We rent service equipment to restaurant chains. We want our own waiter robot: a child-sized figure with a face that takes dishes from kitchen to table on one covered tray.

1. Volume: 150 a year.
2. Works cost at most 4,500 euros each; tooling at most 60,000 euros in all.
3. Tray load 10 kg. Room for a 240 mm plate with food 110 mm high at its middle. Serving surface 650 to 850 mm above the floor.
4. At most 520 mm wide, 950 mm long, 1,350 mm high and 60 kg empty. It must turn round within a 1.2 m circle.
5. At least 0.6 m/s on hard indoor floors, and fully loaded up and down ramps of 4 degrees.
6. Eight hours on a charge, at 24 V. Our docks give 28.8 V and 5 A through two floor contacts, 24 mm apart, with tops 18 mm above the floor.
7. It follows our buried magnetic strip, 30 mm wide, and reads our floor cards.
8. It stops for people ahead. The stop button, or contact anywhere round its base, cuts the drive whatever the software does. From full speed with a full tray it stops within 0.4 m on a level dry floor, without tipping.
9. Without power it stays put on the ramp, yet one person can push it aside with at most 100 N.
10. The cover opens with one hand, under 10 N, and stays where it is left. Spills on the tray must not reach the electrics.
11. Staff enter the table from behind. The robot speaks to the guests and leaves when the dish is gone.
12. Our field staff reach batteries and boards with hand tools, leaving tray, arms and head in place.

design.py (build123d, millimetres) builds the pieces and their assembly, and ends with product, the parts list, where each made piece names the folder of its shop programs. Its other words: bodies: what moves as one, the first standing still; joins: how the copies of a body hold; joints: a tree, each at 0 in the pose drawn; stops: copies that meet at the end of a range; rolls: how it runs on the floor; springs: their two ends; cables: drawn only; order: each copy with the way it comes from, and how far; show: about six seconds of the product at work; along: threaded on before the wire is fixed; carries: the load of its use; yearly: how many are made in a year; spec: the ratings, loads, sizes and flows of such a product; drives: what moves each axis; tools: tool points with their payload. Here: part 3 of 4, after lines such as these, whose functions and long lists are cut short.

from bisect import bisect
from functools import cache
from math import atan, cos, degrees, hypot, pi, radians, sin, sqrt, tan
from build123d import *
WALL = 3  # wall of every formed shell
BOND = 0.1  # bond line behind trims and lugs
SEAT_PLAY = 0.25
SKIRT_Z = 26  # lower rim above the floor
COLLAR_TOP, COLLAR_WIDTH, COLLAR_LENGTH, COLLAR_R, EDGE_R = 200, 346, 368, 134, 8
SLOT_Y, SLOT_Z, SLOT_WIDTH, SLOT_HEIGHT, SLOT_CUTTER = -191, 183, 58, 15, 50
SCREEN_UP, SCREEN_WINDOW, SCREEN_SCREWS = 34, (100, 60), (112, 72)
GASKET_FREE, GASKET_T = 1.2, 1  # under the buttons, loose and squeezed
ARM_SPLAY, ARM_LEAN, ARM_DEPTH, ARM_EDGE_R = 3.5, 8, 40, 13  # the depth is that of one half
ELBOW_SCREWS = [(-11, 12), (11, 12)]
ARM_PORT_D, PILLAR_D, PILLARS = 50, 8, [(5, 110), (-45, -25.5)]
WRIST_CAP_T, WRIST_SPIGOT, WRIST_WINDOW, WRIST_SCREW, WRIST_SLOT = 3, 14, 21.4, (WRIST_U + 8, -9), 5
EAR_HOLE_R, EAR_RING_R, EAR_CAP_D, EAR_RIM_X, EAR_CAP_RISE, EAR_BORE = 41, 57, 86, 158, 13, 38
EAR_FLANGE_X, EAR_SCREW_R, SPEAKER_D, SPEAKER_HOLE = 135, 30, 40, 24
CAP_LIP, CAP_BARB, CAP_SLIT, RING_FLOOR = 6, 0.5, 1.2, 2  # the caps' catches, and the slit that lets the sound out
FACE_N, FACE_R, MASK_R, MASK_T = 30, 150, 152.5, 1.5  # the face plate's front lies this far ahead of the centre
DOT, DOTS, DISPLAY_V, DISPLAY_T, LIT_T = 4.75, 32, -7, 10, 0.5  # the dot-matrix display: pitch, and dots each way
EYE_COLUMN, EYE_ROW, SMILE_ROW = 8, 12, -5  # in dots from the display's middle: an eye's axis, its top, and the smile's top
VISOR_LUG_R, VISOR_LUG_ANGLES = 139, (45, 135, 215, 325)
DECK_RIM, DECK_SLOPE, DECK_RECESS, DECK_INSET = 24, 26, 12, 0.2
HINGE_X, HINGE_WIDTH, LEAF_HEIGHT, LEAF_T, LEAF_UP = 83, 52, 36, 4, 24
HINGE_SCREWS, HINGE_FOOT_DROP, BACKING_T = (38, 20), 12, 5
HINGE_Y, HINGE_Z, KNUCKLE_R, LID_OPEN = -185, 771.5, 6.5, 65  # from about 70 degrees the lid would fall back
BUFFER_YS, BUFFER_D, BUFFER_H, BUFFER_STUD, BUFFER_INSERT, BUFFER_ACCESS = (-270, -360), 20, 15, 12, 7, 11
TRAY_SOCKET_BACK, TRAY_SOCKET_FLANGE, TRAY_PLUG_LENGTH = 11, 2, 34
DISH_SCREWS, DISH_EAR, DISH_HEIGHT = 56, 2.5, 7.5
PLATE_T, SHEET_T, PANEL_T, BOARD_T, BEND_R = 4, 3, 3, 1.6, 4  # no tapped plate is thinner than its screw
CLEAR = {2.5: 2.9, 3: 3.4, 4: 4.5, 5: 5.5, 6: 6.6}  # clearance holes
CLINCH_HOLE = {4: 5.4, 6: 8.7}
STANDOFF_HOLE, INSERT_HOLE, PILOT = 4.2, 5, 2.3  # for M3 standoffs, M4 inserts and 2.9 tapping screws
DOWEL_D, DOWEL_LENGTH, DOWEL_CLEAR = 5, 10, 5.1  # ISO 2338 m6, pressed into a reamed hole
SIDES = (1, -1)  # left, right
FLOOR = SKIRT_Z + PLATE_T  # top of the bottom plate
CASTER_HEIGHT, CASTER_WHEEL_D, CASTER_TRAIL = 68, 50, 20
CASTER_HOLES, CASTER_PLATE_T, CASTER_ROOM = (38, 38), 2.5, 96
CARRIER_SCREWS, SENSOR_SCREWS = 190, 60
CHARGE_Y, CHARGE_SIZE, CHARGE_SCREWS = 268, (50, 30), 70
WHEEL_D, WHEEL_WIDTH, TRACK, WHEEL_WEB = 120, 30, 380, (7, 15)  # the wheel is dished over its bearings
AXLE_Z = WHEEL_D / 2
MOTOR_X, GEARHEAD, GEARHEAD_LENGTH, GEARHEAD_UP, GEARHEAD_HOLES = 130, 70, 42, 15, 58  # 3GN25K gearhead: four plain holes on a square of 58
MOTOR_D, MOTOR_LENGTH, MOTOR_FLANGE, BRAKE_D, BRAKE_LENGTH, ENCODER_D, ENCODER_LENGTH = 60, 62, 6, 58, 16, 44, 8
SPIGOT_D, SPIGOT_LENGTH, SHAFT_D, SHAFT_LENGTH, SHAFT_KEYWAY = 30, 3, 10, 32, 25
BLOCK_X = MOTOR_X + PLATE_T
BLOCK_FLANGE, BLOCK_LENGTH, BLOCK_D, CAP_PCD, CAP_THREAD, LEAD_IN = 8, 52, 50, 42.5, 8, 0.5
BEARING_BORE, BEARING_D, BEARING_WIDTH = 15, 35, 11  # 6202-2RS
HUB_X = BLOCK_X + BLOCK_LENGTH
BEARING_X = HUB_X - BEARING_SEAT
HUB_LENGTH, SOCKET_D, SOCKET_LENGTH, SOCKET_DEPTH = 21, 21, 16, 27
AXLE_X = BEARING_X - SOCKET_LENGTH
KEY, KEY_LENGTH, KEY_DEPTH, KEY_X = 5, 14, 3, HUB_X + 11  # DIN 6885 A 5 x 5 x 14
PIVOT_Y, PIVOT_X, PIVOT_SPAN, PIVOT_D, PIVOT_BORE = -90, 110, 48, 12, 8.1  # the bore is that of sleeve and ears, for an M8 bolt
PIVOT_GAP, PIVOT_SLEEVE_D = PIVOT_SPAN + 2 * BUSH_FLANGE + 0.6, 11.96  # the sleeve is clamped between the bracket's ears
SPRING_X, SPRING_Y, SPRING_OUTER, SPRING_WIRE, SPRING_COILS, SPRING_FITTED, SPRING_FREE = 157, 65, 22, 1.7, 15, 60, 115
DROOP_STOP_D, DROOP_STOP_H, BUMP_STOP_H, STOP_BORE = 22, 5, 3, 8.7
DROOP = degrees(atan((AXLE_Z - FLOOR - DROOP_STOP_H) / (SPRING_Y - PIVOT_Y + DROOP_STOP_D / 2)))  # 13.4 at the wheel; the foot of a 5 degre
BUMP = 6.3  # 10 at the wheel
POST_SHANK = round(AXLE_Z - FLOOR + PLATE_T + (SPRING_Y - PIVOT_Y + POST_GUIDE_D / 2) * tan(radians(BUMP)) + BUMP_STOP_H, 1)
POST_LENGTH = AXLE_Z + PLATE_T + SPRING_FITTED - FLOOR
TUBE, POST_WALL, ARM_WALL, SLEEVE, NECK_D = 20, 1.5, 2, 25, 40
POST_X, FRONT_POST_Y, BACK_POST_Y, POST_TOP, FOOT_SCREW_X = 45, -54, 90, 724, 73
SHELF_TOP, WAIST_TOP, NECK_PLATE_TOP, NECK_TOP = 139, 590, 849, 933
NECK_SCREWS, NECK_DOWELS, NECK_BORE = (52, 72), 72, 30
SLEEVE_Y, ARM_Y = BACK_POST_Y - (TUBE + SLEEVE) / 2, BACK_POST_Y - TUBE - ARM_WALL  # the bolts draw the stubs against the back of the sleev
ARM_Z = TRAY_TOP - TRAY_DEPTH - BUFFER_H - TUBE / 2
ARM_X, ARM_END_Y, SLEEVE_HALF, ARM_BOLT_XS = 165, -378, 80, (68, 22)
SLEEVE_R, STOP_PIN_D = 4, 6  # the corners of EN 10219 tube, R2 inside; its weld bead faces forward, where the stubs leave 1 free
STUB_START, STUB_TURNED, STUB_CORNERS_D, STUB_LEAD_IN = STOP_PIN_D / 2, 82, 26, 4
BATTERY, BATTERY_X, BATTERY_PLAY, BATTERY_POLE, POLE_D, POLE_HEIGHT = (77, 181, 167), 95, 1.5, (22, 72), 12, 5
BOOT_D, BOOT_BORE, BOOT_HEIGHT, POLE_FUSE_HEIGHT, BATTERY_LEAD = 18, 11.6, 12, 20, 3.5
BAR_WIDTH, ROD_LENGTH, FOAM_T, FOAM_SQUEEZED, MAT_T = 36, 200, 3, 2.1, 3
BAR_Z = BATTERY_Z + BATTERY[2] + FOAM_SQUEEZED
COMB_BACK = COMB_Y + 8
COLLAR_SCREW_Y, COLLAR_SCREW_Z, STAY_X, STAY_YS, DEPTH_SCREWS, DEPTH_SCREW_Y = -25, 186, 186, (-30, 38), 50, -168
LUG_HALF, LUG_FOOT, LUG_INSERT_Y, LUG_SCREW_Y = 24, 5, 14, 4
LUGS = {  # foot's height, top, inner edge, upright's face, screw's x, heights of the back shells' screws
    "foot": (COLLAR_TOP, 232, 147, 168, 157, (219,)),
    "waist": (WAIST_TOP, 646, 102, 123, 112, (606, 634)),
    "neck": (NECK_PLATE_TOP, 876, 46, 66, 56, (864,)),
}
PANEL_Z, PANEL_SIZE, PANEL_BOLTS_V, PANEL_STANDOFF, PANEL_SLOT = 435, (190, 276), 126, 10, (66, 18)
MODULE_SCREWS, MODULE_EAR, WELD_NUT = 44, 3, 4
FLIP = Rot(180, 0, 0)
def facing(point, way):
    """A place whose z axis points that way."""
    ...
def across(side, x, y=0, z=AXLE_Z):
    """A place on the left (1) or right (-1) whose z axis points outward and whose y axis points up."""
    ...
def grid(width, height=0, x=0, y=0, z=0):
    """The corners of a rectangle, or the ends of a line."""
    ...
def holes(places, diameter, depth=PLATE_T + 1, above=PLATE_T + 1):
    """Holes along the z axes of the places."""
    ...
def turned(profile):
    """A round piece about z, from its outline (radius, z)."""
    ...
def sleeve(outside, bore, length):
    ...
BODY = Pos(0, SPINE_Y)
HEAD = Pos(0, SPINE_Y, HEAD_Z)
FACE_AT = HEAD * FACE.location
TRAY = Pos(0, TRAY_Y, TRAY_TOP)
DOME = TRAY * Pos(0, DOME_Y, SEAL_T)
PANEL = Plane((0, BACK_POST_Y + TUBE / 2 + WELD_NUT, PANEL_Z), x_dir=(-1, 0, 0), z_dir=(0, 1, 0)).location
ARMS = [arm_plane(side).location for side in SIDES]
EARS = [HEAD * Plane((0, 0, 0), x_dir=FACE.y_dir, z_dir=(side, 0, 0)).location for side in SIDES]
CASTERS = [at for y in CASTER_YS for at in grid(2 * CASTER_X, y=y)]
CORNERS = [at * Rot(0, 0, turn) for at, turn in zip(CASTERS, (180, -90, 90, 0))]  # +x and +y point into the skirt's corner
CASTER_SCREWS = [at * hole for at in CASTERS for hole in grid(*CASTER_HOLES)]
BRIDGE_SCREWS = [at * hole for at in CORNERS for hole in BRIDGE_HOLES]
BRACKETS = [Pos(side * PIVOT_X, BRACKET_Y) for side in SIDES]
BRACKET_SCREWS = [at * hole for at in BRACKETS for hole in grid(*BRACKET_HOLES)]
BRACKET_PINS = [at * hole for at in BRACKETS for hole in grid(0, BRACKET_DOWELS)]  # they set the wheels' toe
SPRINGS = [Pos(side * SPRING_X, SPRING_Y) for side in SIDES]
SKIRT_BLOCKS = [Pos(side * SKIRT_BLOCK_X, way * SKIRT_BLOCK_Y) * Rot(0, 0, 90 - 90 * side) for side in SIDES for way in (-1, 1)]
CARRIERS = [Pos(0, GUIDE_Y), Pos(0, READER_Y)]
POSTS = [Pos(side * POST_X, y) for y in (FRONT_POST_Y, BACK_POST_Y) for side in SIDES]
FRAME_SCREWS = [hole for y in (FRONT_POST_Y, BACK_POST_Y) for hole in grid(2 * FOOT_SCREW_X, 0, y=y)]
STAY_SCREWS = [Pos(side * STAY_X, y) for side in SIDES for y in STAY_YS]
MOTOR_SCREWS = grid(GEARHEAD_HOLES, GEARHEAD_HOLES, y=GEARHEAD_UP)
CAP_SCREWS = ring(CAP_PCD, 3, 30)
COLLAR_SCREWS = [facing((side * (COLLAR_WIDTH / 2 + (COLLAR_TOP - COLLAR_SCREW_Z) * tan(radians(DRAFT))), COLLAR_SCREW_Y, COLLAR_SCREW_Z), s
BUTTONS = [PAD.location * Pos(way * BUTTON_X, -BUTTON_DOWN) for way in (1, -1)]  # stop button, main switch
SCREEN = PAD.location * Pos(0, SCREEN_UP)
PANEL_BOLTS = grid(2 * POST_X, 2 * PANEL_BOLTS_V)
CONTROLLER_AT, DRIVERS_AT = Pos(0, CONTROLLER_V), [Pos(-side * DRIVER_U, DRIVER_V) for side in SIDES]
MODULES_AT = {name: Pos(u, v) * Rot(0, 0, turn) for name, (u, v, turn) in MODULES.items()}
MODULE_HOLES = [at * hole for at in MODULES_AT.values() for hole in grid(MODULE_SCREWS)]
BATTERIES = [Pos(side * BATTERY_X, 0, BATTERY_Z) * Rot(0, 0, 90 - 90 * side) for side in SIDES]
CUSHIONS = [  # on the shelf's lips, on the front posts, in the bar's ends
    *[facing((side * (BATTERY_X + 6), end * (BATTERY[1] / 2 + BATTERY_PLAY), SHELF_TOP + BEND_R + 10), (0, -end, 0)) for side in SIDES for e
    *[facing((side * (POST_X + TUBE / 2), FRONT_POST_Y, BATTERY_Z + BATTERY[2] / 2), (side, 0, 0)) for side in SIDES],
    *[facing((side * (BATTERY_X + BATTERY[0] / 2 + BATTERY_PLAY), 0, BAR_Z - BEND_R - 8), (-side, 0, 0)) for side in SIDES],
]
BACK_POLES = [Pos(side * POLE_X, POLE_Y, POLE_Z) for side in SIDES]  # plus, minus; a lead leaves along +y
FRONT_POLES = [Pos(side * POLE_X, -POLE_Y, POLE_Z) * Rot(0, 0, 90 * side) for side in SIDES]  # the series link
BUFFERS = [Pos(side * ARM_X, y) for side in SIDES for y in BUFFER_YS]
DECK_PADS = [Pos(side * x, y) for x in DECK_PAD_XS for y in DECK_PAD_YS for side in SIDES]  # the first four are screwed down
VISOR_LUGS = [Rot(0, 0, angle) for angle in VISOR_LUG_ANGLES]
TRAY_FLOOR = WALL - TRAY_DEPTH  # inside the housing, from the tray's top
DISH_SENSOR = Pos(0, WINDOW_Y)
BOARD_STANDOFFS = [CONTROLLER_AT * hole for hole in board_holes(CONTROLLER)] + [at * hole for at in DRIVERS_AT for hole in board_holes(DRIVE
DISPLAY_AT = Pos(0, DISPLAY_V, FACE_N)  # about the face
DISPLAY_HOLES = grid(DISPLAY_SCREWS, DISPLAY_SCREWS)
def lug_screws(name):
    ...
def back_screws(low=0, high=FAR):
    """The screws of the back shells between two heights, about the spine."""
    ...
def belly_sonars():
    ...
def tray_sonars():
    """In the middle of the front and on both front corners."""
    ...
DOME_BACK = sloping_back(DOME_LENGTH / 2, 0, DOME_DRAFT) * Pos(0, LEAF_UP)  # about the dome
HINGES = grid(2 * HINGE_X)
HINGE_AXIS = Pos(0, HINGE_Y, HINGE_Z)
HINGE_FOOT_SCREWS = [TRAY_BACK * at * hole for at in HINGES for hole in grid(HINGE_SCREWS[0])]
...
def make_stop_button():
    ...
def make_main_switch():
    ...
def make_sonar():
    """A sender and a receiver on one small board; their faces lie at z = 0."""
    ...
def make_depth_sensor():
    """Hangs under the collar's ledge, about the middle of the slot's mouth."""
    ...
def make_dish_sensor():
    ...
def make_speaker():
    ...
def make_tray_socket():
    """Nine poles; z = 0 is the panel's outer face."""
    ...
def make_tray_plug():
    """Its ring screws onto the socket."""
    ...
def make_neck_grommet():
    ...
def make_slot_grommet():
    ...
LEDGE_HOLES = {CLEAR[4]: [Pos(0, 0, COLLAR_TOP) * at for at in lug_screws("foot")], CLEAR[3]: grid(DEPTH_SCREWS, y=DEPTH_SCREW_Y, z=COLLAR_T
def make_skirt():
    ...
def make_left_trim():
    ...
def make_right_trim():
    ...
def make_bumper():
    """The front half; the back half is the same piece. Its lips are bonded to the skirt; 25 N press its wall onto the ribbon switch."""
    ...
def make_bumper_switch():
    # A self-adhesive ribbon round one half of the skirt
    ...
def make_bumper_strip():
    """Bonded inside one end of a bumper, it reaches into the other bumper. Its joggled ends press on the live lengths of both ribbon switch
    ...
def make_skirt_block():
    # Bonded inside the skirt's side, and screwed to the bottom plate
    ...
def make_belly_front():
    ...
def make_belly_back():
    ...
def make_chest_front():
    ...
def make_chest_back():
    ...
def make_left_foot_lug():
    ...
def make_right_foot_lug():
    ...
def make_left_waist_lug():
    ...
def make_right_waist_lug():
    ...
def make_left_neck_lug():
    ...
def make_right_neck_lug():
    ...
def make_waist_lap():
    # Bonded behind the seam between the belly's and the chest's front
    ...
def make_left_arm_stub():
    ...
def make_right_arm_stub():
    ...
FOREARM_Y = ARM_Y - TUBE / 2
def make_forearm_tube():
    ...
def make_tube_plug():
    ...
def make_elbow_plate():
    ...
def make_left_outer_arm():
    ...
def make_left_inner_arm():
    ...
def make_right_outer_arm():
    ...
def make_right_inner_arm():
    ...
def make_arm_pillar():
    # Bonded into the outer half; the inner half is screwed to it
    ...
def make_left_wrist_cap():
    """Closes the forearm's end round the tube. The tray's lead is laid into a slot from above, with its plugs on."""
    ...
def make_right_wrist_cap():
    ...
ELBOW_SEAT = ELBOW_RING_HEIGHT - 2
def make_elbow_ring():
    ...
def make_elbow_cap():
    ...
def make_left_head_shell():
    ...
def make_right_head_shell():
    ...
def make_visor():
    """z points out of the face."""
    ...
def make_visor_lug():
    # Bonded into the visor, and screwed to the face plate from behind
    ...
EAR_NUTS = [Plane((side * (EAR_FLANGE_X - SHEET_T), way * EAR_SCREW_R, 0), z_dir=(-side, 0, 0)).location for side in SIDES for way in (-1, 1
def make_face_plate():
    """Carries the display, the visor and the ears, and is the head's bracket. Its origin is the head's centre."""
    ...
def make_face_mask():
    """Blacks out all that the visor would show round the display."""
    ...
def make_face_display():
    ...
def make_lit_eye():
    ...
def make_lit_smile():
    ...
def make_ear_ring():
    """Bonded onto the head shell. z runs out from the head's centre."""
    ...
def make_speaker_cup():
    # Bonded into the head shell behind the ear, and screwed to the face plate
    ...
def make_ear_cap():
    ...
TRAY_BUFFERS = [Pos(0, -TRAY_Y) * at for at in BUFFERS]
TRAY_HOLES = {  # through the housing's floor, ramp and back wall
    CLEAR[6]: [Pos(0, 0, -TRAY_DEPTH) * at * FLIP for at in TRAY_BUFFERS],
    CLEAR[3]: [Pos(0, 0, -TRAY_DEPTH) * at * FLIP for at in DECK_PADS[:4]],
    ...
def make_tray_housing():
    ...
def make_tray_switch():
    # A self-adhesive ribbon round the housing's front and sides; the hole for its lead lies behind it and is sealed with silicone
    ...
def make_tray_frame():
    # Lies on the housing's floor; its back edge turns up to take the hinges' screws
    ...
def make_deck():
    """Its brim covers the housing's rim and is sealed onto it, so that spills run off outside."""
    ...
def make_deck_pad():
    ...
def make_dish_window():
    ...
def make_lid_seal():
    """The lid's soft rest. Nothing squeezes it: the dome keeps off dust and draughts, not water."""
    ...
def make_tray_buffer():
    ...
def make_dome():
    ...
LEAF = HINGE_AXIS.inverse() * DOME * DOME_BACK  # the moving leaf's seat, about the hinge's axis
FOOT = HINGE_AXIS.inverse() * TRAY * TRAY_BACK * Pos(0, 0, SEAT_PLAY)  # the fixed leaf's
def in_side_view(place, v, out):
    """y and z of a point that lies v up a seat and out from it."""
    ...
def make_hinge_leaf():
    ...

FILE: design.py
@cache
def make_hinge_foot():
    opened, axis = Rot(-LID_OPEN, 0, 0) * LEAF, LEAF.inverse().position
    with BuildPart() as foot:
        with BuildSketch(Plane(FOOT)):
            RectangleRounded(HINGE_WIDTH, 20, 3)
        extrude(amount=LEAF_T)
        with BuildSketch(Plane.YZ):
            Circle(KNUCKLE_R)
            Polygon(in_side_view(FOOT, 0, 0), in_side_view(FOOT, 0, 7), (KNUCKLE_R, 0), (0, 0), align=None)
            stop = [(0, axis.Z - 4), (9, LEAF_T), (14, LEAF_T), (6, axis.Z)]  # the open lid's leaf lies on this finger
            Polygon(*[in_side_view(opened, axis.Y + v, out) for v, out in stop], (0, 0), align=None)
        extrude(amount=6, both=True)
        Cylinder(2.5, 26, rotation=(0, 90, 0), mode=Mode.SUBTRACT)
        holes([FOOT * at for at in grid(HINGE_SCREWS[0])], CLEAR[4])
    return foot.part


@cache
def make_hinge_plate():
    with BuildPart() as plate:
        with BuildSketch():
            RectangleRounded(HINGE_WIDTH, LEAF_HEIGHT, 3)
        extrude(amount=BACKING_T)
        holes(grid(*HINGE_SCREWS), 4)
    return plate.part


# ======== Standard parts

def screw(d, length, head, socket):
    """A screw whose head has the outline head (radius, z) and a hexagon socket."""
    top = head[-1][1]
    with BuildPart() as part:
        add(turned([(0, -length), (d * 0.4, -length), (d / 2, d * 0.1 - length), (d / 2, 0), *head, (0, top)]))
        with BuildSketch(Plane.XY.offset(top)):
            RegularPolygon(socket / 2, 6, major_radius=False)
        extrude(amount=-top * 0.55, mode=Mode.SUBTRACT)
    return part.part


@cache
def cap_screw(d, length):
    r = {2.5: 4.5, 3: 5.5, 4: 7, 5: 8.5, 6: 10, 8: 13}[d] / 2
    return screw(d, length, [(r, 0), (r, 0.9 * d), (r - 0.1 * d, d)], {2.5: 2, 3: 2.5, 4: 3, 5: 4, 6: 5, 8: 6}[d])


@cache
def button_screw(d, length):
    r, high = {3: 5.7, 4: 7.6, 5: 9.5, 6: 10.5}[d] / 2, 0.55 * d
    return screw(d, length, [(r, 0), (r, 0.15 * high), (0.8 * r, 0.6 * high), (0.5 * r, high)], {3: 2, 4: 2.5, 5: 3, 6: 4}[d])


@cache
def tapping_screw(length):
    return turned([(0, -length), (0.3, -length), (1.45, 2.3 - length), (1.45, 0), (2.75, 0), (2.75, 1.4), (1.8, 2.4), (0, 2.4)])


@cache
def dowel():
    r = DOWEL_D / 2
    return turned([(0, 0), (r - 0.5, 0), (r, 0.5), (r, DOWEL_LENGTH - 0.5), (r - 0.5, DOWEL_LENGTH), (0, DOWEL_LENGTH)])


@cache
def spring_pin():
    return bevelled_sleeve(STOP_PIN_D, STOP_PIN_D - 2.4, SLEEVE - 1, 0.5)


@cache
def nut(d, flats, height):
    with BuildPart() as part:
        with BuildSketch():
            RegularPolygon(flats / 2, 6, major_radius=False)
            Circle(d / 2, mode=Mode.SUBTRACT)
        extrude(amount=height)
    return part.part


@cache
def rod(d, length):
    return turned([(0, -length), (d / 2, -length), (d / 2, 0), (0, 0)])


@cache
def clinch_nut(d):
    shank, (body, height) = CLINCH_HOLE[d] / 2, {4: (7.9, 2), 6: (11, 4)}[d]
    return turned([(d / 2, -0.9), (shank, -0.9), (shank, 0), (body / 2, 0), (body / 2, height), (d / 2, height)])


@cache
def insert():
    return turned([(2, -6), (2.5, -6), (2.5, 0), (2, 0)])


@cache
def standoff(length):
    return sleeve(STANDOFF_HOLE, 3, length)


@cache
def washer(outside, bore, thick):
    return sleeve(outside, bore, thick)


# ======== The robot

def on_drives(x):
    return [across(side, x) for side in SIDES]


def lifted(places, z):
    return [at * Pos(0, 0, z) for at in places]


if __name__ == "__main__":
    on_floor, under_floor, seated = Pos(0, 0, FLOOR), Pos(0, 0, SKIRT_Z), Pos(0, 0, SEAT_PLAY)
    pivots = [across(side, PIVOT_X - PIVOT_GAP / 2, PIVOT_Y) for side in SIDES]
    bearings = [across(side, x) for side in SIDES for x in (BEARING_X, HUB_X - BEARING_WIDTH)]
    display_face = FACE_AT * DISPLAY_AT * Pos(0, 0, DISPLAY_T)
    face_back, tray_floor = FACE_AT * Pos(0, 0, FACE_N - SHEET_T), TRAY * Pos(0, 0, TRAY_FLOOR)
    forearms = [Pos(side * ARM_X, FOREARM_Y, ARM_Z) * Rot(90, 0, 0) for side in SIDES]
    elbows = lifted(ARMS, ARM_DEPTH)
    arm_screws = [arm * Pos(side * u, v, -ARM_DEPTH) * FLIP for side, arm in zip(SIDES, ARMS) for u, v in (*PILLARS, WRIST_SCREW)]
    hinges = [Pos(side * HINGE_X, 0) * HINGE_AXIS for side in SIDES]
    assembly = Compound(children=[
        under_floor * make_bottom_plate(),  # Bottom plate-1
        *[at * make_caster_bridge() for at in lifted(CORNERS, CASTER_HEIGHT)],  # Caster bridge
        *[at * clinch_nut(6) for at in lifted(BRIDGE_SCREWS, FLOOR + PLATE_T)],  # Bridge nut
        *[at * clinch_nut(6) for at in lifted(CASTER_SCREWS, CASTER_HEIGHT + PLATE_T)],  # Caster nut
        *[under_floor * at * FLIP * button_screw(6, 12) for at in BRIDGE_SCREWS],  # Bridge screw
        *[at * make_caster_plate() for at in CASTERS],  # Caster plate
        *[at * make_caster_fork() for at in CASTERS],  # Caster fork
        *[at * Pos(0, CASTER_TRAIL, CASTER_WHEEL_D / 2) * Rot(0, 90, 0) * make_caster_wheel() for at in CASTERS],  # Caster wheel
        *[at * FLIP * button_screw(6, 12) for at in lifted(CASTER_SCREWS, CASTER_HEIGHT - CASTER_PLATE_T)],  # Caster screw
        *[on_floor * at * make_sensor_carrier() for at in CARRIERS],  # Sensor carrier
        on_floor * CARRIERS[0] * make_guide_sensor(),  # Guide sensor-1
        on_floor * CARRIERS[1] * make_card_reader(),  # Card reader-1
        *[on_floor * at * hole * cap_screw(4, 8) for at in CARRIERS for hole in grid(SENSOR_SCREWS, z=SHEET_T)],  # Sensor screw
        *[on_floor * at * hole * cap_screw(4, 8) for at in CARRIERS for hole in grid(CARRIER_SCREWS, z=SHEET_T)],  # Carrier screw
        Pos(0, CHARGE_Y, FLOOR) * make_charging_block(),  # Charging block-1
        *[at * cap_screw(4, 8) for at in grid(CHARGE_SCREWS, y=CHARGE_Y, z=FLOOR + SHEET_T)],  # Charging screw

        *[under_floor * at * dowel() for at in BRACKET_PINS],  # Bracket dowel
        *[on_floor * at * make_pivot_bracket() for at in BRACKETS],  # Pivot bracket
        *[at * clinch_nut(6) for at in lifted(BRACKET_SCREWS, FLOOR + PLATE_T)],  # Bracket nut
        *[under_floor * at * FLIP * button_screw(6, 12) for at in BRACKET_SCREWS],  # Bracket screw
        across(1, MOTOR_X) * make_left_swing_arm(),  # Left swing arm-1
        across(-1, MOTOR_X) * make_right_swing_arm(),  # Right swing arm-1
        *[across(side, PIVOT_X, PIVOT_Y) * turn * Pos(0, 0, PIVOT_SPAN / 2) * make_pivot_bush() for side in SIDES for turn in (Pos(), FLIP)],  # Pivot bush
        *[at * make_pivot_sleeve() for at in pivots],  # Pivot sleeve
        *[at * cap_screw(8, 80) for at in lifted(pivots, PIVOT_GAP + PLATE_T)],  # Pivot bolt
        *[at * FLIP * Pos(0, 0, PLATE_T) * washer(16, 8.4, 1.6) for at in pivots],  # Pivot washer
        *[at * FLIP * Pos(0, 0, PLATE_T + 1.6) * nut(8, 13, 9.2) for at in pivots],  # Pivot nut
        *[on_floor * at * make_droop_stop() for at in SPRINGS],  # Droop stop
        *[on_floor * at * make_spring_post() for at in SPRINGS],  # Spring post
        *[at * make_bump_stop() for at in lifted(SPRINGS, FLOOR + POST_SHANK - BUMP_STOP_H)],  # Bump stop
        *[at * make_wheel_spring() for at in lifted(SPRINGS, AXLE_Z + PLATE_T)],  # Wheel spring
        *[under_floor * at * FLIP * button_screw(5, 12) for at in SPRINGS],  # Post screw
        *[at * make_gearmotor() for at in on_drives(MOTOR_X)],  # Gearmotor
        *[at * make_motor_shaft() for at in on_drives(MOTOR_X)],  # Motor shaft
        *[at * make_bearing_block() for at in on_drives(BLOCK_X)],  # Bearing block
        *[at * hole * cap_screw(5, 70) for at in on_drives(BLOCK_X + BLOCK_FLANGE) for hole in MOTOR_SCREWS],  # Motor screw
        *[at * hole * FLIP * nut(5, 8, 6.2) for at in on_drives(MOTOR_X - GEARHEAD_LENGTH - MOTOR_FLANGE) for hole in MOTOR_SCREWS],  # Motor nut
        *[at * make_bearing_outer_ring() for at in bearings],  # Bearing outer ring
        *[at * make_bearing_inner_ring() for at in bearings],  # Bearing inner ring
        *[at * make_bearing_spacer() for at in on_drives(BEARING_X + BEARING_WIDTH)],  # Bearing spacer
        *[at * make_bearing_cap() for at in on_drives(HUB_X)],  # Bearing cap
        *[at * hole * button_screw(3, 8) for at in on_drives(HUB_X + SHEET_T) for hole in CAP_SCREWS],  # Cap screw
        *[at * make_axle() for at in on_drives(AXLE_X)],  # Axle
        *[at * make_motor_key() for at in on_drives(MOTOR_X + SHAFT_LENGTH - SHAFT_KEYWAY)],  # Motor key
        *[at * make_wheel_key() for at in on_drives(KEY_X)],  # Wheel key
        *[at * make_wheel() for at in on_drives(HUB_X)],  # Wheel
        *[at * washer(18, 6.4, 1.6) for at in on_drives(HUB_X + HUB_LENGTH)],  # Wheel washer
        *[at * cap_screw(6, 12) for at in on_drives(HUB_X + HUB_LENGTH + 1.6)],  # Wheel screw

        *[Pos(0, y, FLOOR) * make_frame_foot() for y in (FRONT_POST_Y, BACK_POST_Y)],  # Frame foot
        *[at * make_front_post() for at in lifted(POSTS[:2], FLOOR + PLATE_T)],  # Front post
        *[at * make_back_post() for at in lifted(POSTS[2:], FLOOR + PLATE_T)],  # Back post
        Pos(0, 0, SHELF_TOP - PLATE_T) * make_battery_shelf(),  # Battery shelf-1
        Pos(0, 0, WAIST_TOP - PLATE_T) * make_waist_plate(),  # Waist plate-1
        Pos(0, 0, POST_TOP) * make_shoulder_plate(),  # Shoulder plate-1
        across(1, -SLEEVE_HALF, SLEEVE_Y, ARM_Z) * Rot(0, 0, -90) * make_arm_sleeve(),  # Arm sleeve-1
        BODY * Pos(0, 0, POST_TOP + PLATE_T) * make_neck_tube(),  # Neck tube-1
        BODY * Pos(0, 0, NECK_PLATE_TOP - PLATE_T) * make_neck_plate(),  # Neck plate-1
        BODY * Pos(0, 0, NECK_TOP - PLATE_T) * make_neck_flange(),  # Neck flange-1
        facing((0, SLEEVE_Y - SLEEVE / 2 + 0.5, ARM_Z), (0, 1, 0)) * spring_pin(),  # Stop pin-1
        *[BODY * at * dowel() for at in grid(NECK_DOWELS, z=NECK_TOP - PLATE_T)],  # Neck dowel
        *[at * clinch_nut(6) for at in lifted(FRAME_SCREWS, FLOOR + PLATE_T)],  # Frame nut
        *[under_floor * at * FLIP * button_screw(6, 12) for at in FRAME_SCREWS],  # Frame screw
        Pos(0, COMB_BACK, SHELF_TOP) * make_cable_comb(),  # Cable comb-1
        *[BODY * at * make_neck_grommet() for at in (Pos(0, 0, POST_TOP) * FLIP, Pos(0, 0, NECK_TOP))],  # Neck grommet
        Pos(0, 0, SHELF_TOP) * make_left_skirt_stay(),  # Left skirt stay-1
        Pos(0, 0, SHELF_TOP) * make_right_skirt_stay(),  # Right skirt stay-1
        *[at * button_screw(4, 8) for at in lifted(STAY_SCREWS, SHELF_TOP + PLATE_T)],  # Stay screw
        *[at * make_battery_mat() for at in lifted(BATTERIES, -MAT_T)],  # Battery mat
        *[at * make_battery() for at in BATTERIES],  # Battery
        *[at * pole_cover(BOOT_HEIGHT) for at in (*BACK_POLES, FRONT_POLES[0])],  # Pole boot
        FRONT_POLES[1] * pole_cover(POLE_FUSE_HEIGHT),  # Pole fuse-1
        Pos(0, 0, BAR_Z) * make_battery_bar(),  # Battery bar-1
        *[at * make_battery_pad() for at in grid(2 * BATTERY_X, z=BAR_Z - FOAM_T)],  # Battery pad
        *[at * make_battery_cushion() for at in CUSHIONS],  # Battery cushion
        *[at * rod(6, ROD_LENGTH) for at in grid(2 * POST_X, z=BAR_Z + SHEET_T + 8)],  # Battery rod
        *[at * nut(6, 10, 5.2) for z in (SHELF_TOP, SHELF_TOP - PLATE_T - 5.2) for at in grid(2 * POST_X, z=z)],  # Rod nut
        *[at * nut(6, 10, 7) for at in grid(2 * POST_X, z=BAR_Z + SHEET_T)],  # Bar nut

        PANEL * make_electronics_panel(),  # Electronics panel-1
        *[PANEL * at * standoff(PANEL_STANDOFF) for at in BOARD_STANDOFFS],  # Board standoff
        PANEL * CONTROLLER_AT * Pos(0, 0, PANEL_STANDOFF) * make_controller_board(),  # Controller board-1
        *[PANEL * at * make_driver_board() for at in lifted(DRIVERS_AT, PANEL_STANDOFF)],  # Driver board
        *[PANEL * at * button_screw(3, 6) for at in lifted(BOARD_STANDOFFS, PANEL_STANDOFF + BOARD_T)],  # Board screw
        PANEL * Pos(0, 0, PANEL_T) * MODULES_AT["Voice module"] * panel_module(*MODULE_SIZES["Voice module"]),  # Voice module-1
        PANEL * Pos(0, 0, PANEL_T) * MODULES_AT["Radio module"] * panel_module(*MODULE_SIZES["Radio module"]),  # Radio module-1
        PANEL * Pos(0, 0, PANEL_T) * MODULES_AT["Fuse holder"] * panel_module(*MODULE_SIZES["Fuse holder"]),  # Fuse holder-1
        PANEL * Pos(0, 0, PANEL_T) * MODULES_AT["Terminal block"] * panel_module(*MODULE_SIZES["Terminal block"]),  # Terminal block-1
        PANEL * Pos(0, 0, PANEL_T) * MODULES_AT["Contactor"] * panel_module(*MODULE_SIZES["Contactor"]),  # Contactor-1
        PANEL * Pos(0, 0, PANEL_T) * MODULES_AT["Charge diode"] * panel_module(*MODULE_SIZES["Charge diode"]),  # Charge diode-1
        *[PANEL * at * button_screw(3, 6) for at in lifted(MODULE_HOLES, PANEL_T + MODULE_EAR)],  # Module screw
        PANEL * make_slot_grommet(),  # Slot grommet-1
        *[PANEL * at * cap_screw(5, 8) for at in lifted(PANEL_BOLTS, PANEL_T)],  # Panel bolt
        *[PANEL * at * FLIP * nut(5, 10, WELD_NUT) for at in PANEL_BOLTS],  # Panel nut

        Pos() * make_skirt(),  # Skirt-1
        Pos() * make_left_trim(),  # Left trim-1
        Pos() * make_right_trim(),  # Right trim-1
        *[under_floor * Rot(0, 0, turn) * make_bumper_switch() for turn in (0, 180)],  # Bumper switch
        *[under_floor * Rot(0, 0, turn) * make_bumper_strip() for turn in (0, 180)],  # Bumper strip
        *[under_floor * Rot(0, 0, turn) * make_bumper() for turn in (0, 180)],  # Bumper
        *[on_floor * at * make_skirt_block() for at in SKIRT_BLOCKS],  # Skirt block
        *[on_floor * at * FLIP * insert() for at in SKIRT_BLOCKS],  # Skirt insert
        *[under_floor * at * FLIP * button_screw(4, 10) for at in SKIRT_BLOCKS],  # Skirt screw
        *[at * button_screw(4, 8) for at in COLLAR_SCREWS],  # Collar screw
        Pos(0, -COLLAR_LENGTH / 2, SLOT_Z) * make_depth_sensor(),  # Depth sensor-1
        *[at * button_screw(3, 8) for at in LEDGE_HOLES[CLEAR[3]]],  # Depth screw

        BODY * make_belly_front(),  # Belly front-1
        BODY * make_belly_back(),  # Belly back-1
        BODY * make_chest_front(),  # Chest front-1
        BODY * make_chest_back(),  # Chest back-1
        BODY * make_waist_lap(),  # Waist lap-1
        BODY * make_left_foot_lug(),  # Left foot lug-1
        BODY * make_right_foot_lug(),  # Right foot lug-1
        BODY * make_left_waist_lug(),  # Left waist lug-1
        BODY * make_right_waist_lug(),  # Right waist lug-1
        BODY * make_left_neck_lug(),  # Left neck lug-1

        BODY * make_right_neck_lug(),  # Right neck lug-1
        *[at * cap_screw(4, 12) for at in lifted(lug_screws("foot"), COLLAR_TOP + LUG_FOOT)],  # Foot lug screw
        *[at * cap_screw(4, 10) for name in ("waist", "neck") for at in lifted(lug_screws(name), LUGS[name][0] + LUG_FOOT)],  # Lug screw
        *[BODY * at * insert() for at in lifted(back_screws(), -WALL - 3 * BOND)],  # Shell insert
        *[BODY * at * button_screw(4, 10) for at in back_screws()],  # Shell screw
        *[BODY * at * make_sonar() for at in belly_sonars()],  # Belly sonar
        BODY * SCREEN * seated * make_screen(),  # Screen-1
        *[BODY * SCREEN * at * FLIP * button_screw(3, 8) for at in grid(*SCREEN_SCREWS, z=-WALL)],  # Screen screw
        *[BODY * at * washer(27, 22, GASKET_FREE) for at in lifted(BUTTONS, GASKET_T - GASKET_FREE)],  # Button gasket
        BODY * BUTTONS[0] * Pos(0, 0, GASKET_T) * make_stop_button(),  # Stop button-1
        BODY * BUTTONS[1] * Pos(0, 0, GASKET_T) * make_main_switch(),  # Main switch-1
        *[BODY * at * FLIP * nut(22, 26, 5) for at in lifted(BUTTONS, -WALL)],  # Button nut

        across(1, STUB_START, ARM_Y, ARM_Z) * make_left_arm_stub(),  # Left arm stub-1
        across(-1, STUB_START, ARM_Y, ARM_Z) * make_right_arm_stub(),  # Right arm stub-1
        *[at * make_forearm_tube() for at in forearms],  # Forearm tube
        *[at * make_tube_plug() for at in lifted(forearms, FOREARM_Y - ARM_END_Y)],  # Tube plug
        *[at * make_elbow_plate() for at in lifted(elbows, -WALL - PLATE_T)],  # Elbow plate
        ARMS[0] * make_left_outer_arm(),  # Left outer arm-1
        ARMS[0] * make_left_inner_arm(),  # Left inner arm-1
        ARMS[1] * make_right_outer_arm(),  # Right outer arm-1
        ARMS[1] * make_right_inner_arm(),  # Right inner arm-1
        ARMS[0] * make_left_wrist_cap(),  # Left wrist cap-1
        ARMS[1] * make_right_wrist_cap(),  # Right wrist cap-1
        *[arm * Pos(side * u, v, WALL - ARM_DEPTH) * make_arm_pillar() for side, arm in zip(SIDES, ARMS) for u, v in PILLARS],  # Arm pillar
        *[at * tapping_screw(9.5) for at in arm_screws],  # Arm screw
        *[at * make_elbow_ring() for at in elbows],  # Elbow ring
        *[at * Pos(*hole, RING_FLOOR) * button_screw(4, 10) for at in elbows for hole in ELBOW_SCREWS],  # Elbow screw
        *[at * make_elbow_cap() for at in lifted(elbows, ELBOW_SEAT)],  # Elbow cap
        *[facing((side * x, SLEEVE_Y + SLEEVE / 2, ARM_Z), (0, 1, 0)) * cap_screw(6, 16) for side in SIDES for x in ARM_BOLT_XS],  # Arm bolt

        FACE_AT * make_face_plate(),  # Face plate-1
        *[FACE_AT * at * clinch_nut(4) for at in EAR_NUTS],  # Ear nut
        FACE_AT * Pos(0, 0, FACE_N) * make_face_mask(),  # Face mask-1
        FACE_AT * DISPLAY_AT * make_face_display(),  # Face display-1
        *[display_face * at * make_lit_eye() for at in grid(2 * EYE_COLUMN * DOT, y=EYE_ROW * DOT)],  # Lit eye
        display_face * Pos(0, SMILE_ROW * DOT) * make_lit_smile(),  # Lit smile-1
        *[FACE_AT * DISPLAY_AT * at * FLIP * button_screw(3, 8) for at in lifted(DISPLAY_HOLES, -SHEET_T)],  # Display screw
        FACE_AT * make_visor(),  # Visor-1
        *[FACE_AT * at * make_visor_lug() for at in VISOR_LUGS],  # Visor lug
        *[face_back * at * Pos(VISOR_LUG_R, 0) * FLIP * tapping_screw(13) for at in VISOR_LUGS],  # Visor screw
        *[BODY * at * cap_screw(4, 8) for at in grid(*NECK_SCREWS, z=NECK_TOP + SHEET_T)],  # Neck screw
        HEAD * make_left_head_shell(),  # Left head shell-1
        HEAD * make_right_head_shell(),  # Right head shell-1
        *[at * make_ear_ring() for at in EARS],  # Ear ring
        *[at * make_speaker_cup() for at in EARS],  # Speaker cup
        *[at * make_speaker() for at in lifted(EARS, EAR_FLANGE_X + RING_FLOOR)],  # Speaker
        *[at * hole * button_screw(4, 8) for at in EARS for hole in grid(2 * EAR_SCREW_R, z=EAR_FLANGE_X + RING_FLOOR)],  # Ear screw
        *[at * make_ear_cap() for at in lifted(EARS, EAR_RIM_X)],  # Ear cap

        TRAY * make_tray_housing(),  # Tray housing-1
        TRAY * make_tray_switch(),  # Tray switch-1
        *[TRAY * at * make_sonar() for at in tray_sonars()],  # Tray sonar
        TRAY * TRAY_SOCKET * make_tray_socket(),  # Tray socket-1
        TRAY * TRAY_SOCKET * Pos(0, 0, -WALL) * FLIP * nut(16, 19, 3),  # Socket nut-1
        TRAY * TRAY_SOCKET * make_tray_plug(),  # Tray plug-1
        tray_floor * make_tray_frame(),  # Tray frame-1
        *[TRAY * at * FLIP * clinch_nut(4) for at in lifted(HINGE_FOOT_SCREWS, -WALL - SHEET_T)],  # Hinge nut
        *[at * make_tray_buffer() for at in lifted(BUFFERS, ARM_Z + TUBE / 2)],  # Tray buffer
        *[tray_floor * at * nut(6, 10, 5.2) for at in lifted(TRAY_BUFFERS, SHEET_T)],  # Buffer nut
        *[at * FLIP * cap_screw(6, 8) for at in lifted(BUFFERS, ARM_Z + TUBE / 2 - ARM_WALL)],  # Buffer screw
        tray_floor * DISH_SENSOR * Pos(0, 0, SHEET_T) * make_dish_sensor(),  # Dish sensor-1
        *[tray_floor * DISH_SENSOR * at * cap_screw(2.5, 5) for at in grid(DISH_SCREWS, z=SHEET_T + DISH_EAR)],  # Dish screw
        TRAY * make_deck(),  # Deck-1
        *[tray_floor * at * make_deck_pad() for at in lifted(DECK_PADS, SHEET_T)],  # Deck pad
        *[TRAY * at * tapping_screw(13) for at in TRAY_HOLES[CLEAR[3]]],  # Deck screw
        TRAY * DISH_SENSOR * Pos(0, 0, -DECK_RECESS - WALL) * make_dish_window(),  # Dish window-1
        TRAY * make_lid_seal(),  # Lid seal-1
        DOME * make_dome(),  # Dome-1
        *[DOME * DOME_BACK * at * make_hinge_plate() for at in lifted(HINGES, -WALL - BACKING_T)],  # Hinge plate
        *[at * make_hinge_leaf() for at in hinges],  # Hinge leaf
        *[at * make_hinge_foot() for at in hinges],  # Hinge foot
        *[DOME * at * button_screw(4, 12) for at in lifted(HINGE_LEAF_SCREWS, LEAF_T)],  # Leaf screw
        *[TRAY * at * button_screw(4, 14) for at in lifted(HINGE_FOOT_SCREWS, SEAT_PLAY + LEAF_T)],  # Hinge screw
    ])


# ======== Pieces, joints, wiring and order of assembly

PX, NX, PY, NY, PZ, NZ = (1, 0, 0), (-1, 0, 0), (0, 1, 0), (0, -1, 0), (0, 0, 1), (0, 0, -1)
STEEL, ALUMINIUM = "mild steel S235", "aluminium 5052-H32"
HANDS = ("Left", "Right")


def made(material, finish, *names):
    return {name: {"folder": name.lower().replace(" ", "_"), "material": material, "finish": finish} for name in names}


def standard(sold_as, *names):
    return {name: {"bought": sold_as} for name in names}


def unit(sold_as, finish, grams, threads=(), **more):
    return {"bought": sold_as, "finish": finish, "grams": grams, **({"threads": threads} if threads else {}), **more}


def thread(d, pitch, places, length, male=False):
    """Threads that run from the places against their z axes."""
    return [{"male": male, "d": d, "pitch": pitch, "from": at.position, "to": (at * Pos(0, 0, -length)).position} for at in places]


def both(name):
    return [f"{hand} {name}" for hand in HANDS]


def copies(name, count, first=1):
    return [f"{name}-{first + k}" for k in range(count)]


def of_side(name, k, count=1):
    """The copies on the left (0) or right (1)."""
    return copies(name, count, k * count + 1)


def way_out(place):
    return place.z_axis.direction


def put(names, way=None, travel=30):
    return {"put": [names] if isinstance(names, str) else list(names), **({"from": way, "travel": travel} if way else {})}


def put_along(names, *moves):
    return {"put": [names] if isinstance(names, str) else names, "path": list(moves)}


def group(name, *steps):
    return {"group": name, "steps": list(steps)}


GEARMOTOR = "DC motor 24 V 40 W 3000 rpm with 3GN gearhead 25:1, power-off brake 0.08 N m 24 V 5 W and 32-line encoder"
CASTER = "swivel plate castor 50 mm, polyurethane, 40 kg"
HINGE = "one-way friction torque hinge 0.8 N m with 65 degree stop"  # the pair holds 1.3 times the lid's 1.2 N m and opens freely: 4 N lift its front
DISPLAY = "dot-matrix display of 32 x 32 amber LEDs, 4.75 pitch, 5 V 1 W, serial"
SONAR = "ultrasonic sensor pair 40 kHz 5 V 0.1 W"
RIBBON_SWITCH = "ribbon safety switch 14 x 4, normally open, closing within 0.8 mm, dead ends of 20 mm at most, with 8.2 kohm end resistor, 24 V 20 mA"

PIECES = {
    **made(STEEL, "black paint", "Bottom plate", "Caster bridge", "Pivot bracket", *both("skirt stay"), "Battery bar"),
    **made("structural steel S355", "black paint", *both("swing arm")),
    **made(STEEL, "black paint", "Frame foot", "Front post", "Back post", "Battery shelf", "Waist plate", "Shoulder plate", "Arm sleeve", "Neck tube", "Neck plate", "Neck flange"),
    **made(STEEL, "black paint", *both("arm stub"), "Forearm tube", "Elbow plate"),
    **made(ALUMINIUM, "aluminium", "Sensor carrier", "Bearing cap", "Electronics panel", "Tray frame"),
    **made(ALUMINIUM, "black paint", "Face plate"),
    **made(ALUMINIUM, "white paint", "Hinge plate"),
    **made("aluminium 6061-T6", "aluminium", "Bearing block"),
    **made("steel C45", "blackened steel", "Axle"),
    **made("free-cutting steel 11SMnPb30", "zinc steel", "Pivot sleeve", "Spring post", "Bearing spacer"),
    **made("spring steel", "blackened steel", "Wheel spring", "Bumper strip"),
    **made("rubber NR", "black rubber", "Droop stop", "Bump stop", "Cable comb", "Battery mat"),
    **made("rubber EPDM", "black rubber", "Bumper"),
    **made("foam", "black foam", "Battery pad", "Battery cushion"),
    **made("rubber EPDM", "grey rubber", "Lid seal"),
    **made("FR4", "green plastic", "Controller board", "Driver board"),
    **made("ABS", "white paint", "Skirt", "Belly front", "Belly back", "Chest front", "Chest back", *both("outer arm"), *both("inner arm"), *both("head shell")),
    **made("ABS", "#f5c51c paint", *both("trim")),
    **made("ABS", "black plastic", "Tray housing", "Deck", "Deck pad", "Face mask"),
    **made("PA12", "white plastic", "Skirt block", "Waist lap", *both("foot lug"), *both("waist lug"), *both("neck lug"), "Arm pillar"),
    **made("PA12", "white paint", *both("wrist cap"), "Elbow cap", "Ear cap"),
    **made("PA12", "#f5c51c paint", "Elbow ring", "Ear ring"),
    **made("PA12", "black plastic", "Visor lug", "Speaker cup"),
    **made("acrylic", "clear", "Dome"),
    **made("acrylic", "#0a0a0a clear", "Visor"),
    **made("acrylic", "white plastic", "Dish window"),

    "Gearmotor": unit(GEARMOTOR, "black paint", 1450),
    "Motor shaft": unit(GEARMOTOR, "steel", 30),
    "Motor key": unit("parallel key 4 x 4 x 12, square ends", "steel", 1.5),
    "Wheel": unit("dished drive wheel 120 x 30, polyurethane on aluminium, bore 15 H7 with keyway", "dark grey plastic", 520),
    "Wheel key": unit("parallel key DIN 6885 A 5 x 5 x 14", "steel", 3),
    "Wheel washer": unit("large washer ISO 7093 M6", "zinc steel", 3),
    "Pivot bush": unit("flanged plain bush ISO 3547, 12 x 14 x 7, steel lined with PTFE", "zinc steel", 4),
    "Caster plate": unit(CASTER, "zinc steel", 90),
    "Caster fork": unit(CASTER, "zinc steel", 70),
    "Caster wheel": unit(CASTER, "grey plastic", 50),
    "Battery": unit("sealed lead-acid battery 12 V 22 Ah", "black plastic", 6400),
    "Pole boot": unit("rubber boot for an M5 battery terminal", "black rubber", 3, material="rubber"),
    "Pole fuse": unit("bolt-on battery terminal fuse 30 A 32 V in its rubber cover", "red rubber", 20),
    "Stop pin": unit("spring pin ISO 8752 6 x 24", "blackened steel", 3),
    "Bumper switch": unit(RIBBON_SWITCH, "black rubber", 60, material="rubber"),
    "Tray switch": unit(RIBBON_SWITCH, "black rubber", 60, material="rubber"),
    "Guide sensor": unit("magnetic guide sensor 24 V 1 W, RS-485", "black plastic", 120, thread(4, 0.7, grid(SENSOR_SCREWS), 8)),
    "Card reader": unit("RFID sensor module for floor cards 24 V 1 W, RS-485", "black plastic", 70, thread(4, 0.7, grid(SENSOR_SCREWS), 8)),
    "Depth sensor": unit("infrared depth sensor 24 V 2 W, RS-485", "black plastic", 50,
                         thread(3, 0.5, grid(DEPTH_SCREWS, y=DEPTH_SCREW_Y + COLLAR_LENGTH / 2, z=COLLAR_TOP - WALL - SLOT_Z), 8)),
    "Dish sensor": unit("capacitive proximity sensor 5 V 0.1 W, range 15 mm", "black plastic", 8),
    "Belly sonar": unit(SONAR, "dark grey plastic", 9),
    "Tray sonar": unit(SONAR, "aluminium", 9, inside="dark grey plastic"),
    "Charging block": unit("sprung charging contact block, two poles, 30 V 10 A", "copper", 70),
    "Voice module": unit("voice playback module 5 V 4 W with stereo amplifier", "blue plastic", 25),
    "Radio module": unit("radio module 433 MHz 24 V 0.5 W, RS-485", "blue plastic", 25),
    "Fuse holder": unit("blade fuse holder with fuse 15 A 32 V", "black plastic", 25),
    "Terminal block": unit("terminal block, plus and minus rails, 30 A", "grey plastic", 40),
    "Contactor": unit("contactor relay 30 A, normally open, coil 24 V 1.6 W", "black plastic", 45),
    "Charge diode": unit("blocking diode module 15 A 45 V, Schottky", "black plastic", 25),
    "Screen": unit("touch screen 4.3 inch 5 V 2 W, panel mount", "black plastic", 160, thread(3, 0.5, [at * FLIP for at in grid(*SCREEN_SCREWS)], 6.5)),
    "Face display": unit(DISPLAY, "black plastic", 230, thread(3, 0.5, [at * FLIP for at in DISPLAY_HOLES], 7)),
    "Lit eye": unit(DISPLAY, "#ffb400 plastic", 1),
    "Lit smile": unit(DISPLAY, "#ffb400 plastic", 1),
    "Stop button": unit("emergency stop button 22 mm, latching, normally closed, 24 V 3 A", "red plastic", 45, thread(22, 1, [Pos()], 16, male=True)),
    "Main switch": unit("latching push switch 22 mm, 24 V 20 A", "chrome", 40, thread(22, 1, [Pos()], 16, male=True)),
    "Button gasket": unit("rubber sealing washer for 22 mm push buttons", "black rubber", 0.3, material="rubber"),
    "Button nut": unit("panel nut M22 x 1", "nickel", 6, thread(22, 1, [Pos(0, 0, 5)], 5)),
    "Panel nut": unit("weld nut DIN 929 M5", "steel", 2, thread(5, 0.8, [Pos(0, 0, WELD_NUT)], WELD_NUT), material=STEEL),
    "Speaker": unit("speaker 40 mm 4 ohm 2 W", "black plastic", 28),
    "Tray socket": unit("GX16 panel socket, 9 poles, keyed, 3 A", "nickel", 9, thread(16, 1, [Pos(), Pos(0, 0, TRAY_SOCKET_FLANGE) * FLIP], 6, male=True)),
    "Socket nut": unit("panel nut M16 x 1", "nickel", 2, thread(16, 1, [Pos(0, 0, 3)], 3)),
    "Tray plug": unit("GX16 cable plug, 9 poles, keyed, with screw ring and cable clamp", "nickel", 16, thread(16, 1, [Pos(0, 0, 8)], 5)),
    "Neck grommet": unit("rubber grommet for a 30 mm hole", "black rubber", 3, material="rubber"),
    "Slot grommet": unit("oval rubber grommet for a 66 x 18 slot", "black rubber", 4, material="rubber"),
    "Tube plug": unit("ribbed end plug for 20 x 20 tube", "black plastic", 3, material="LDPE"),
    "Tray buffer": unit("rubber buffer mount 20 x 15, M6 stud and M6 insert", "black rubber", 18,
                        thread(6, 1, [FLIP], BUFFER_INSERT) + thread(6, 1, [Pos(0, 0, BUFFER_H + BUFFER_STUD)], BUFFER_STUD, male=True)),
    "Hinge leaf": unit(HINGE, "white plastic", 18),
    "Hinge foot": unit(HINGE, "white plastic", 14),

    **standard("BEARING 6202", "Bearing outer ring", "Bearing inner ring"),
    **standard("ISO4762 M2.5x5", "Dish screw"),
    **standard("ISO4762 M4x8", "Sensor screw", "Carrier screw", "Charging screw", "Neck screw"),
    **standard("ISO4762 M4x10", "Lug screw"),
    **standard("ISO4762 M4x12", "Foot lug screw"),
    **standard("ISO4762 M5x8", "Panel bolt"),
    **standard("ISO4762 M5x70", "Motor screw"),
    **standard("ISO4762 M6x8", "Buffer screw"),
    **standard("ISO4762 M6x12", "Wheel screw"),
    **standard("ISO4762 M6x16", "Arm bolt"),
    **standard("ISO4762 M8x80", "Pivot bolt"),
    **standard(f"ISO2338 {DOWEL_D}x{DOWEL_LENGTH}", "Bracket dowel", "Neck dowel"),
    **standard(f"ROD M6x{ROD_LENGTH}", "Battery rod"),
    **standard("ISO7380 M3x6", "Board screw", "Module screw"),
    **standard("ISO7380 M3x8", "Cap screw", "Depth screw", "Screen screw", "Display screw"),
    **standard("ISO7380 M4x8", "Collar screw", "Stay screw", "Ear screw"),
    **standard("ISO7380 M4x10", "Skirt screw", "Shell screw", "Elbow screw"),
    **standard("ISO7380 M4x12", "Leaf screw"),
    **standard("ISO7380 M4x14", "Hinge screw"),
    **standard("ISO7380 M5x12", "Post screw"),
    **standard("ISO7380 M6x12", "Bridge screw", "Caster screw", "Bracket screw", "Frame screw"),
    **standard("TAPPING 2.9x9.5", "Arm screw"),
    **standard("TAPPING 2.9x13", "Deck screw", "Visor screw"),
    **standard("ISO7040 M5", "Motor nut"),
    **standard("ISO7040 M6", "Bar nut"),
    **standard("ISO7040 M8", "Pivot nut"),
    **standard("ISO4032 M6", "Buffer nut", "Rod nut"),
    **standard("ISO7089 M8", "Pivot washer"),
    **standard("CLINCH M4", "Ear nut", "Hinge nut"),
    **standard("CLINCH M6", "Bridge nut", "Caster nut", "Bracket nut", "Frame nut"),
    **standard("INSERT M4x6", "Skirt insert", "Shell insert"),
    **standard(f"STANDOFF M3x{PANEL_STANDOFF}", "Board standoff"),
}
for name in both("head shell"):
    PIECES[name]["inside"] = "black paint"  # no light comes back through the visor

ALL_POSTS = copies("Front post", 2) + copies("Back post", 2)
LUG_COPIES = [f"{hand} {name} lug-1" for name in LUGS for hand in HANDS]
SHELL_INSERTS = [(f"{hand} {name} lug-1", side, z) for name, lug in LUGS.items() for hand, side in zip(HANDS, SIDES) for z in lug[5]]
POLE_COVERS = [["Pole boot-1", "Pole boot-3"], ["Pole boot-2", "Pole fuse-1"]]
BODIES = {"frame": [], "lid": ["Dome-1", *copies("Hinge plate", 2), *copies("Hinge leaf", 2), *copies("Leaf screw", 8)]}
JOINTS = [{"name": "lid", "type": "hinge", "on": "frame", "moves": "lid", "at": (0, HINGE_Y, HINGE_Z), "axis": NX, "range": [0, LID_OPEN], "holds_by": ["Hinge foot-1", "Hinge leaf-1"]}]
STOPS = [{"joint": "lid", "at": 0, "between": ["Dome-1", "Lid seal-1"]}, {"joint": "lid", "at": LID_OPEN, "between": ["Hinge leaf-1", "Hinge foot-1"]}]
DRIVES, WHEEL_SPRINGS, ROLLING = [], [], []

# The frame is MIG welded in a jig. Plastics are bonded with methacrylate glue, before painting or on masked faces; rubber and foam with primer
# and acrylic tape; sonars, speakers and the deck with food-grade silicone, which can be cut.
# Screws of chassis, drives and frame get thread locker; those that pass ABS or acrylic, which it would craze, have a nylon patch.
# The bearings' outer rings slide into their H7 seat, one against its shoulder and one against the cap. The pivot nuts are tightened to 10 N m.
JOINS = [
    *[[post, f"Frame foot-{1 + k // 2}", "weld"] for k, post in enumerate(ALL_POSTS)],
    *[[post, plate, "weld"] for post in ALL_POSTS for plate in ("Battery shelf-1", "Waist plate-1", "Shoulder plate-1")],
    *[[post, "Arm sleeve-1", "weld"] for post in ALL_POSTS[2:]],
    *[["Neck tube-1", plate, "weld"] for plate in ("Shoulder plate-1", "Neck plate-1", "Neck flange-1")],
    *[[part, f"Back post-{2 - k % 2}", "weld"] for k, part in enumerate(copies("Panel nut", 4), 1)],
    *[[part, f"Caster bridge-{1 + k // 4}", "press"] for name in ("Bridge nut", "Caster nut") for k, part in enumerate(copies(name, 16))],
    *[[part, f"Pivot bracket-{1 + k // 4}", "press"] for k, part in enumerate(copies("Bracket nut", 8))],
    *[[part, f"Frame foot-{1 + k // 2}", "press"] for k, part in enumerate(copies("Frame nut", 4))],
    *[[part, "Bottom plate-1", "press"] for part in copies("Bracket dowel", 4)],
    *[[part, "Neck flange-1", "press"] for part in copies("Neck dowel", 2)], ["Stop pin-1", "Arm sleeve-1", "press"],
    *[[part, "Battery shelf-1", "glue"] for part in ("Cable comb-1", *copies("Battery mat", 2))],
    *[[part, f"Battery-{n}", "press"] for n, covers in enumerate(POLE_COVERS, 1) for part in covers],
    ["Neck grommet-1", "Shoulder plate-1", "snap"], ["Neck grommet-2", "Neck flange-1", "snap"], ["Slot grommet-1", "Electronics panel-1", "snap"],
    *[[pad, "Battery bar-1", "glue"] for pad in copies("Battery pad", 2)],
    *[[part, seat, "glue"] for part, seat in zip(copies("Battery cushion", 8), ["Battery shelf-1"] * 4 + ALL_POSTS[:2] + ["Battery bar-1"] * 2)],
    *[[part, "Electronics panel-1", "press"] for part in copies("Board standoff", 12)],
    *[[part, "Skirt-1", "glue"] for part in ("Left trim-1", "Right trim-1", *copies("Bumper", 2), *copies("Bumper switch", 2), *copies("Skirt block", 4))],
    *[[f"Bumper strip-{k}", f"Bumper-{k}", "glue"] for k in (1, 2)],
    *[[f"Skirt insert-{k}", f"Skirt block-{k}", "press"] for k in range(1, 5)],  # knurled inserts are melted in
    *[[part, "Belly front-1", "glue"] for part in (*LUG_COPIES[:4], "Waist lap-1", *copies("Belly sonar", 3))],
    *[[part, "Chest front-1", "glue"] for part in (*LUG_COPIES[2:], "Waist lap-1")],
    *[[f"Shell insert-{k + 1}", lug, "press"] for k, (lug, _, _) in enumerate(SHELL_INSERTS)],  # melted in too
    *[[part, "Face plate-1", "press"] for part in copies("Ear nut", 4)],
    ["Face mask-1", "Face plate-1", "glue"],
    *[[lug, "Visor-1", "glue"] for lug in copies("Visor lug", 4)],
    *[[sonar, "Tray housing-1", "glue"] for sonar in copies("Tray sonar", 3)],
    ["Deck-1", "Tray housing-1", "glue"], ["Tray switch-1", "Tray housing-1", "glue"],
    *[[part, "Tray frame-1", "press"] for part in copies("Hinge nut", 4)],
    *[[part, "Deck-1", "glue"] for part in (*copies("Deck pad", len(DECK_PADS)), "Dish window-1", "Lid seal-1")],
]
for k, (hand, side) in enumerate(zip(HANDS, SIDES)):
    n, swing, wheel, arm = k + 1, f"{hand.lower()} swing", f"{hand.lower()} wheel", f"{hand} swing arm-1"
    BODIES[swing] = [arm, f"Gearmotor-{n}", f"Bearing block-{n}", f"Bearing cap-{n}", *of_side("Pivot bush", k, 2), *of_side("Motor screw", k, 4),
                     *of_side("Motor nut", k, 4), *of_side("Bearing outer ring", k, 2), *of_side("Cap screw", k, 3)]
    BODIES[wheel] = [f"{name}-{n}" for name in ("Wheel", "Axle", "Motor shaft", "Motor key", "Bearing spacer", "Wheel key", "Wheel washer", "Wheel screw")] + of_side("Bearing inner ring", k, 2)
    JOINTS += [{"name": swing, "type": "hinge", "on": "frame", "moves": swing, "at": (side * PIVOT_X, PIVOT_Y, AXLE_Z), "axis": PX, "range": [-DROOP, BUMP]},
               {"name": wheel, "type": "hinge", "on": swing, "moves": wheel, "at": (side * TRACK / 2, 0, AXLE_Z), "axis": PX}]
    STOPS += [{"joint": swing, "at": -DROOP, "between": [arm, f"Droop stop-{n}"]}, {"joint": swing, "at": BUMP, "between": [arm, f"Bump stop-{n}"]}]
    # 0.127 N m x 25 x 0.73 at the wheel, at 2.5 A; the driver limits the current to 5 A; 120 rpm is 0.75 m/s.
    # Loaded, 0.3 m/s2 asks 1 N m, and a steady climb of 5 degrees 1.9. The brake holds 2 N m; that slope asks 1.5.
    # The wheel presses on the floor with 90 N, and with 70 at the foot of the ramp. Braking, it can grip with 39 N, and the brake asks 33: at 70 kg, 0.75 m/s stops in 290 mm.
    # The casters keep the rest of the weight: with 10 kg on the tray it takes 44 N m to lift the rear pair, and 46 to lift one side.
    DRIVES.append({"joint": wheel, "by": [f"Gearmotor-{n}", f"Motor shaft-{n}"], "rated": 2.3, "peak": 4.6, "speed": 720, "brake": True})
    WHEEL_SPRINGS.append({"copy": f"Wheel spring-{n}", "from": [swing, (side * SPRING_X, SPRING_Y, AXLE_Z + PLATE_T)], "to": ["frame", (side * SPRING_X, SPRING_Y, FLOOR + POST_LENGTH)]})
    ROLLING.append([wheel, f"Wheel-{n}"])
    JOINS += [
        *[[bush, arm, "press"] for bush in of_side("Pivot bush", k, 2)],
        *[[part, f"Axle-{n}", "press"] for part in of_side("Bearing inner ring", k, 2)],
        [f"Droop stop-{n}", "Bottom plate-1", "glue"], [f"Bump stop-{n}", f"Spring post-{n}", "glue"],
        [f"Forearm tube-{n}", f"{hand} arm stub-1", "weld"], [f"Elbow plate-{n}", f"{hand} arm stub-1", "weld"], [f"Tube plug-{n}", f"Forearm tube-{n}", "press"],
        *[[part, f"{hand} outer arm-1", "glue"] for part in (f"{hand} wrist cap-1", *of_side("Arm pillar", k, 2))],
        [f"Elbow cap-{n}", f"Elbow ring-{n}", "snap"], [f"Ear cap-{n}", f"Ear ring-{n}", "snap"],
        *[[f"{part}-{n}", f"{hand} head shell-1", "glue"] for part in ("Ear ring", "Speaker cup")], [f"Speaker-{n}", f"Speaker cup-{n}", "glue"],
    ]
for n, at in enumerate(CASTERS, 1):
    swivel, wheel = f"caster swivel {n}", f"caster wheel {n}"
    BODIES[swivel], BODIES[wheel] = [f"Caster fork-{n}"], [f"Caster wheel-{n}"]
    JOINTS += [{"name": swivel, "type": "hinge", "on": "frame", "moves": swivel, "at": (at * Pos(0, 0, 60)).position, "axis": PZ},
               {"name": wheel, "type": "hinge", "on": swivel, "moves": wheel, "at": (at * Pos(0, CASTER_TRAIL, CASTER_WHEEL_D / 2)).position, "axis": PX}]
    ROLLING.append([wheel, f"Caster wheel-{n}"])


def clinched(plate, nuts):
    return group(plate, put(plate), put(nuts, PZ, 10))


def drive_steps(k):
    """One drive on its swing arm."""
    n, hand, out, inward = k + 1, HANDS[k], (PX, NX)[k], (NX, PX)[k]
    bearings = list(zip(of_side("Bearing outer ring", k, 2), of_side("Bearing inner ring", k, 2)))
    return group(
        f"{hand} drive", put(f"Bearing block-{n}"), put(bearings[0], out, 45), put(f"Bearing spacer-{n}", out), put(bearings[1], out),
        put(f"Bearing cap-{n}", out), put(of_side("Cap screw", k, 3), out), put(f"Axle-{n}", inward, 80), put(f"{hand} swing arm-1", inward),
        put(f"Pivot bush-{2 * k + 1}", out), put(f"Pivot bush-{2 * k + 2}", inward), put(f"Pivot sleeve-{n}", out, 60),
        group(f"{hand} motor", put([f"Gearmotor-{n}", f"Motor shaft-{n}"]), put(f"Motor key-{n}", out)), put(f"@{hand} motor", inward, 40),
        put(of_side("Motor screw", k, 4), out, 80), put(of_side("Motor nut", k, 4), inward, 16), put(f"Wheel key-{n}", PZ), put(f"Wheel-{n}", out, 45),
        put(f"Wheel washer-{n}", out), put(f"Wheel screw-{n}", out))


def suspension_steps(k):
    n, hand, out, inward = k + 1, HANDS[k], (PX, NX)[k], (NX, PX)[k]
    return [
        drive_steps(k), put(f"@{hand} drive", PZ, 140), put(f"Pivot bolt-{n}", out, 90), put(f"Pivot washer-{n}", inward, 26), put(f"Pivot nut-{n}", inward, 26),
        put(f"Wheel spring-{n}", PZ, 70), group(f"{hand} post", put(f"Spring post-{n}"), put(f"Bump stop-{n}", NZ, 60)), put(f"@{hand} post", PZ, 110), put(f"Post screw-{n}", NZ)]


def cushion_steps(which):
    return [put(f"Battery cushion-{k + 1}", way_out(CUSHIONS[k]), 10) for k in which]


def battery_steps(k):
    """The leads are screwed to the poles and covered before the battery goes in."""
    n = k + 1
    return [group(f"battery {n}", put(f"Battery-{n}"), put(POLE_COVERS[k], PZ)), put_along(f"@battery {n}", (0, 0, 94), (SIDES[k] * 41, 0, 0), (0, 300, 0))]


def post_steps(n):
    return [group(f"post {n}", put(f"Back post-{n}"), put([f"Panel nut-{n}", f"Panel nut-{n + 2}"], PY)), put(f"@post {n}", PZ, 110)]


def rod_steps(n, out):
    return [group(f"rod {n}", put(f"Battery rod-{n}"), put(f"Rod nut-{n}", NZ)), put_along(f"@rod {n}", (0, 0, 30), Vector(out) * 200)]
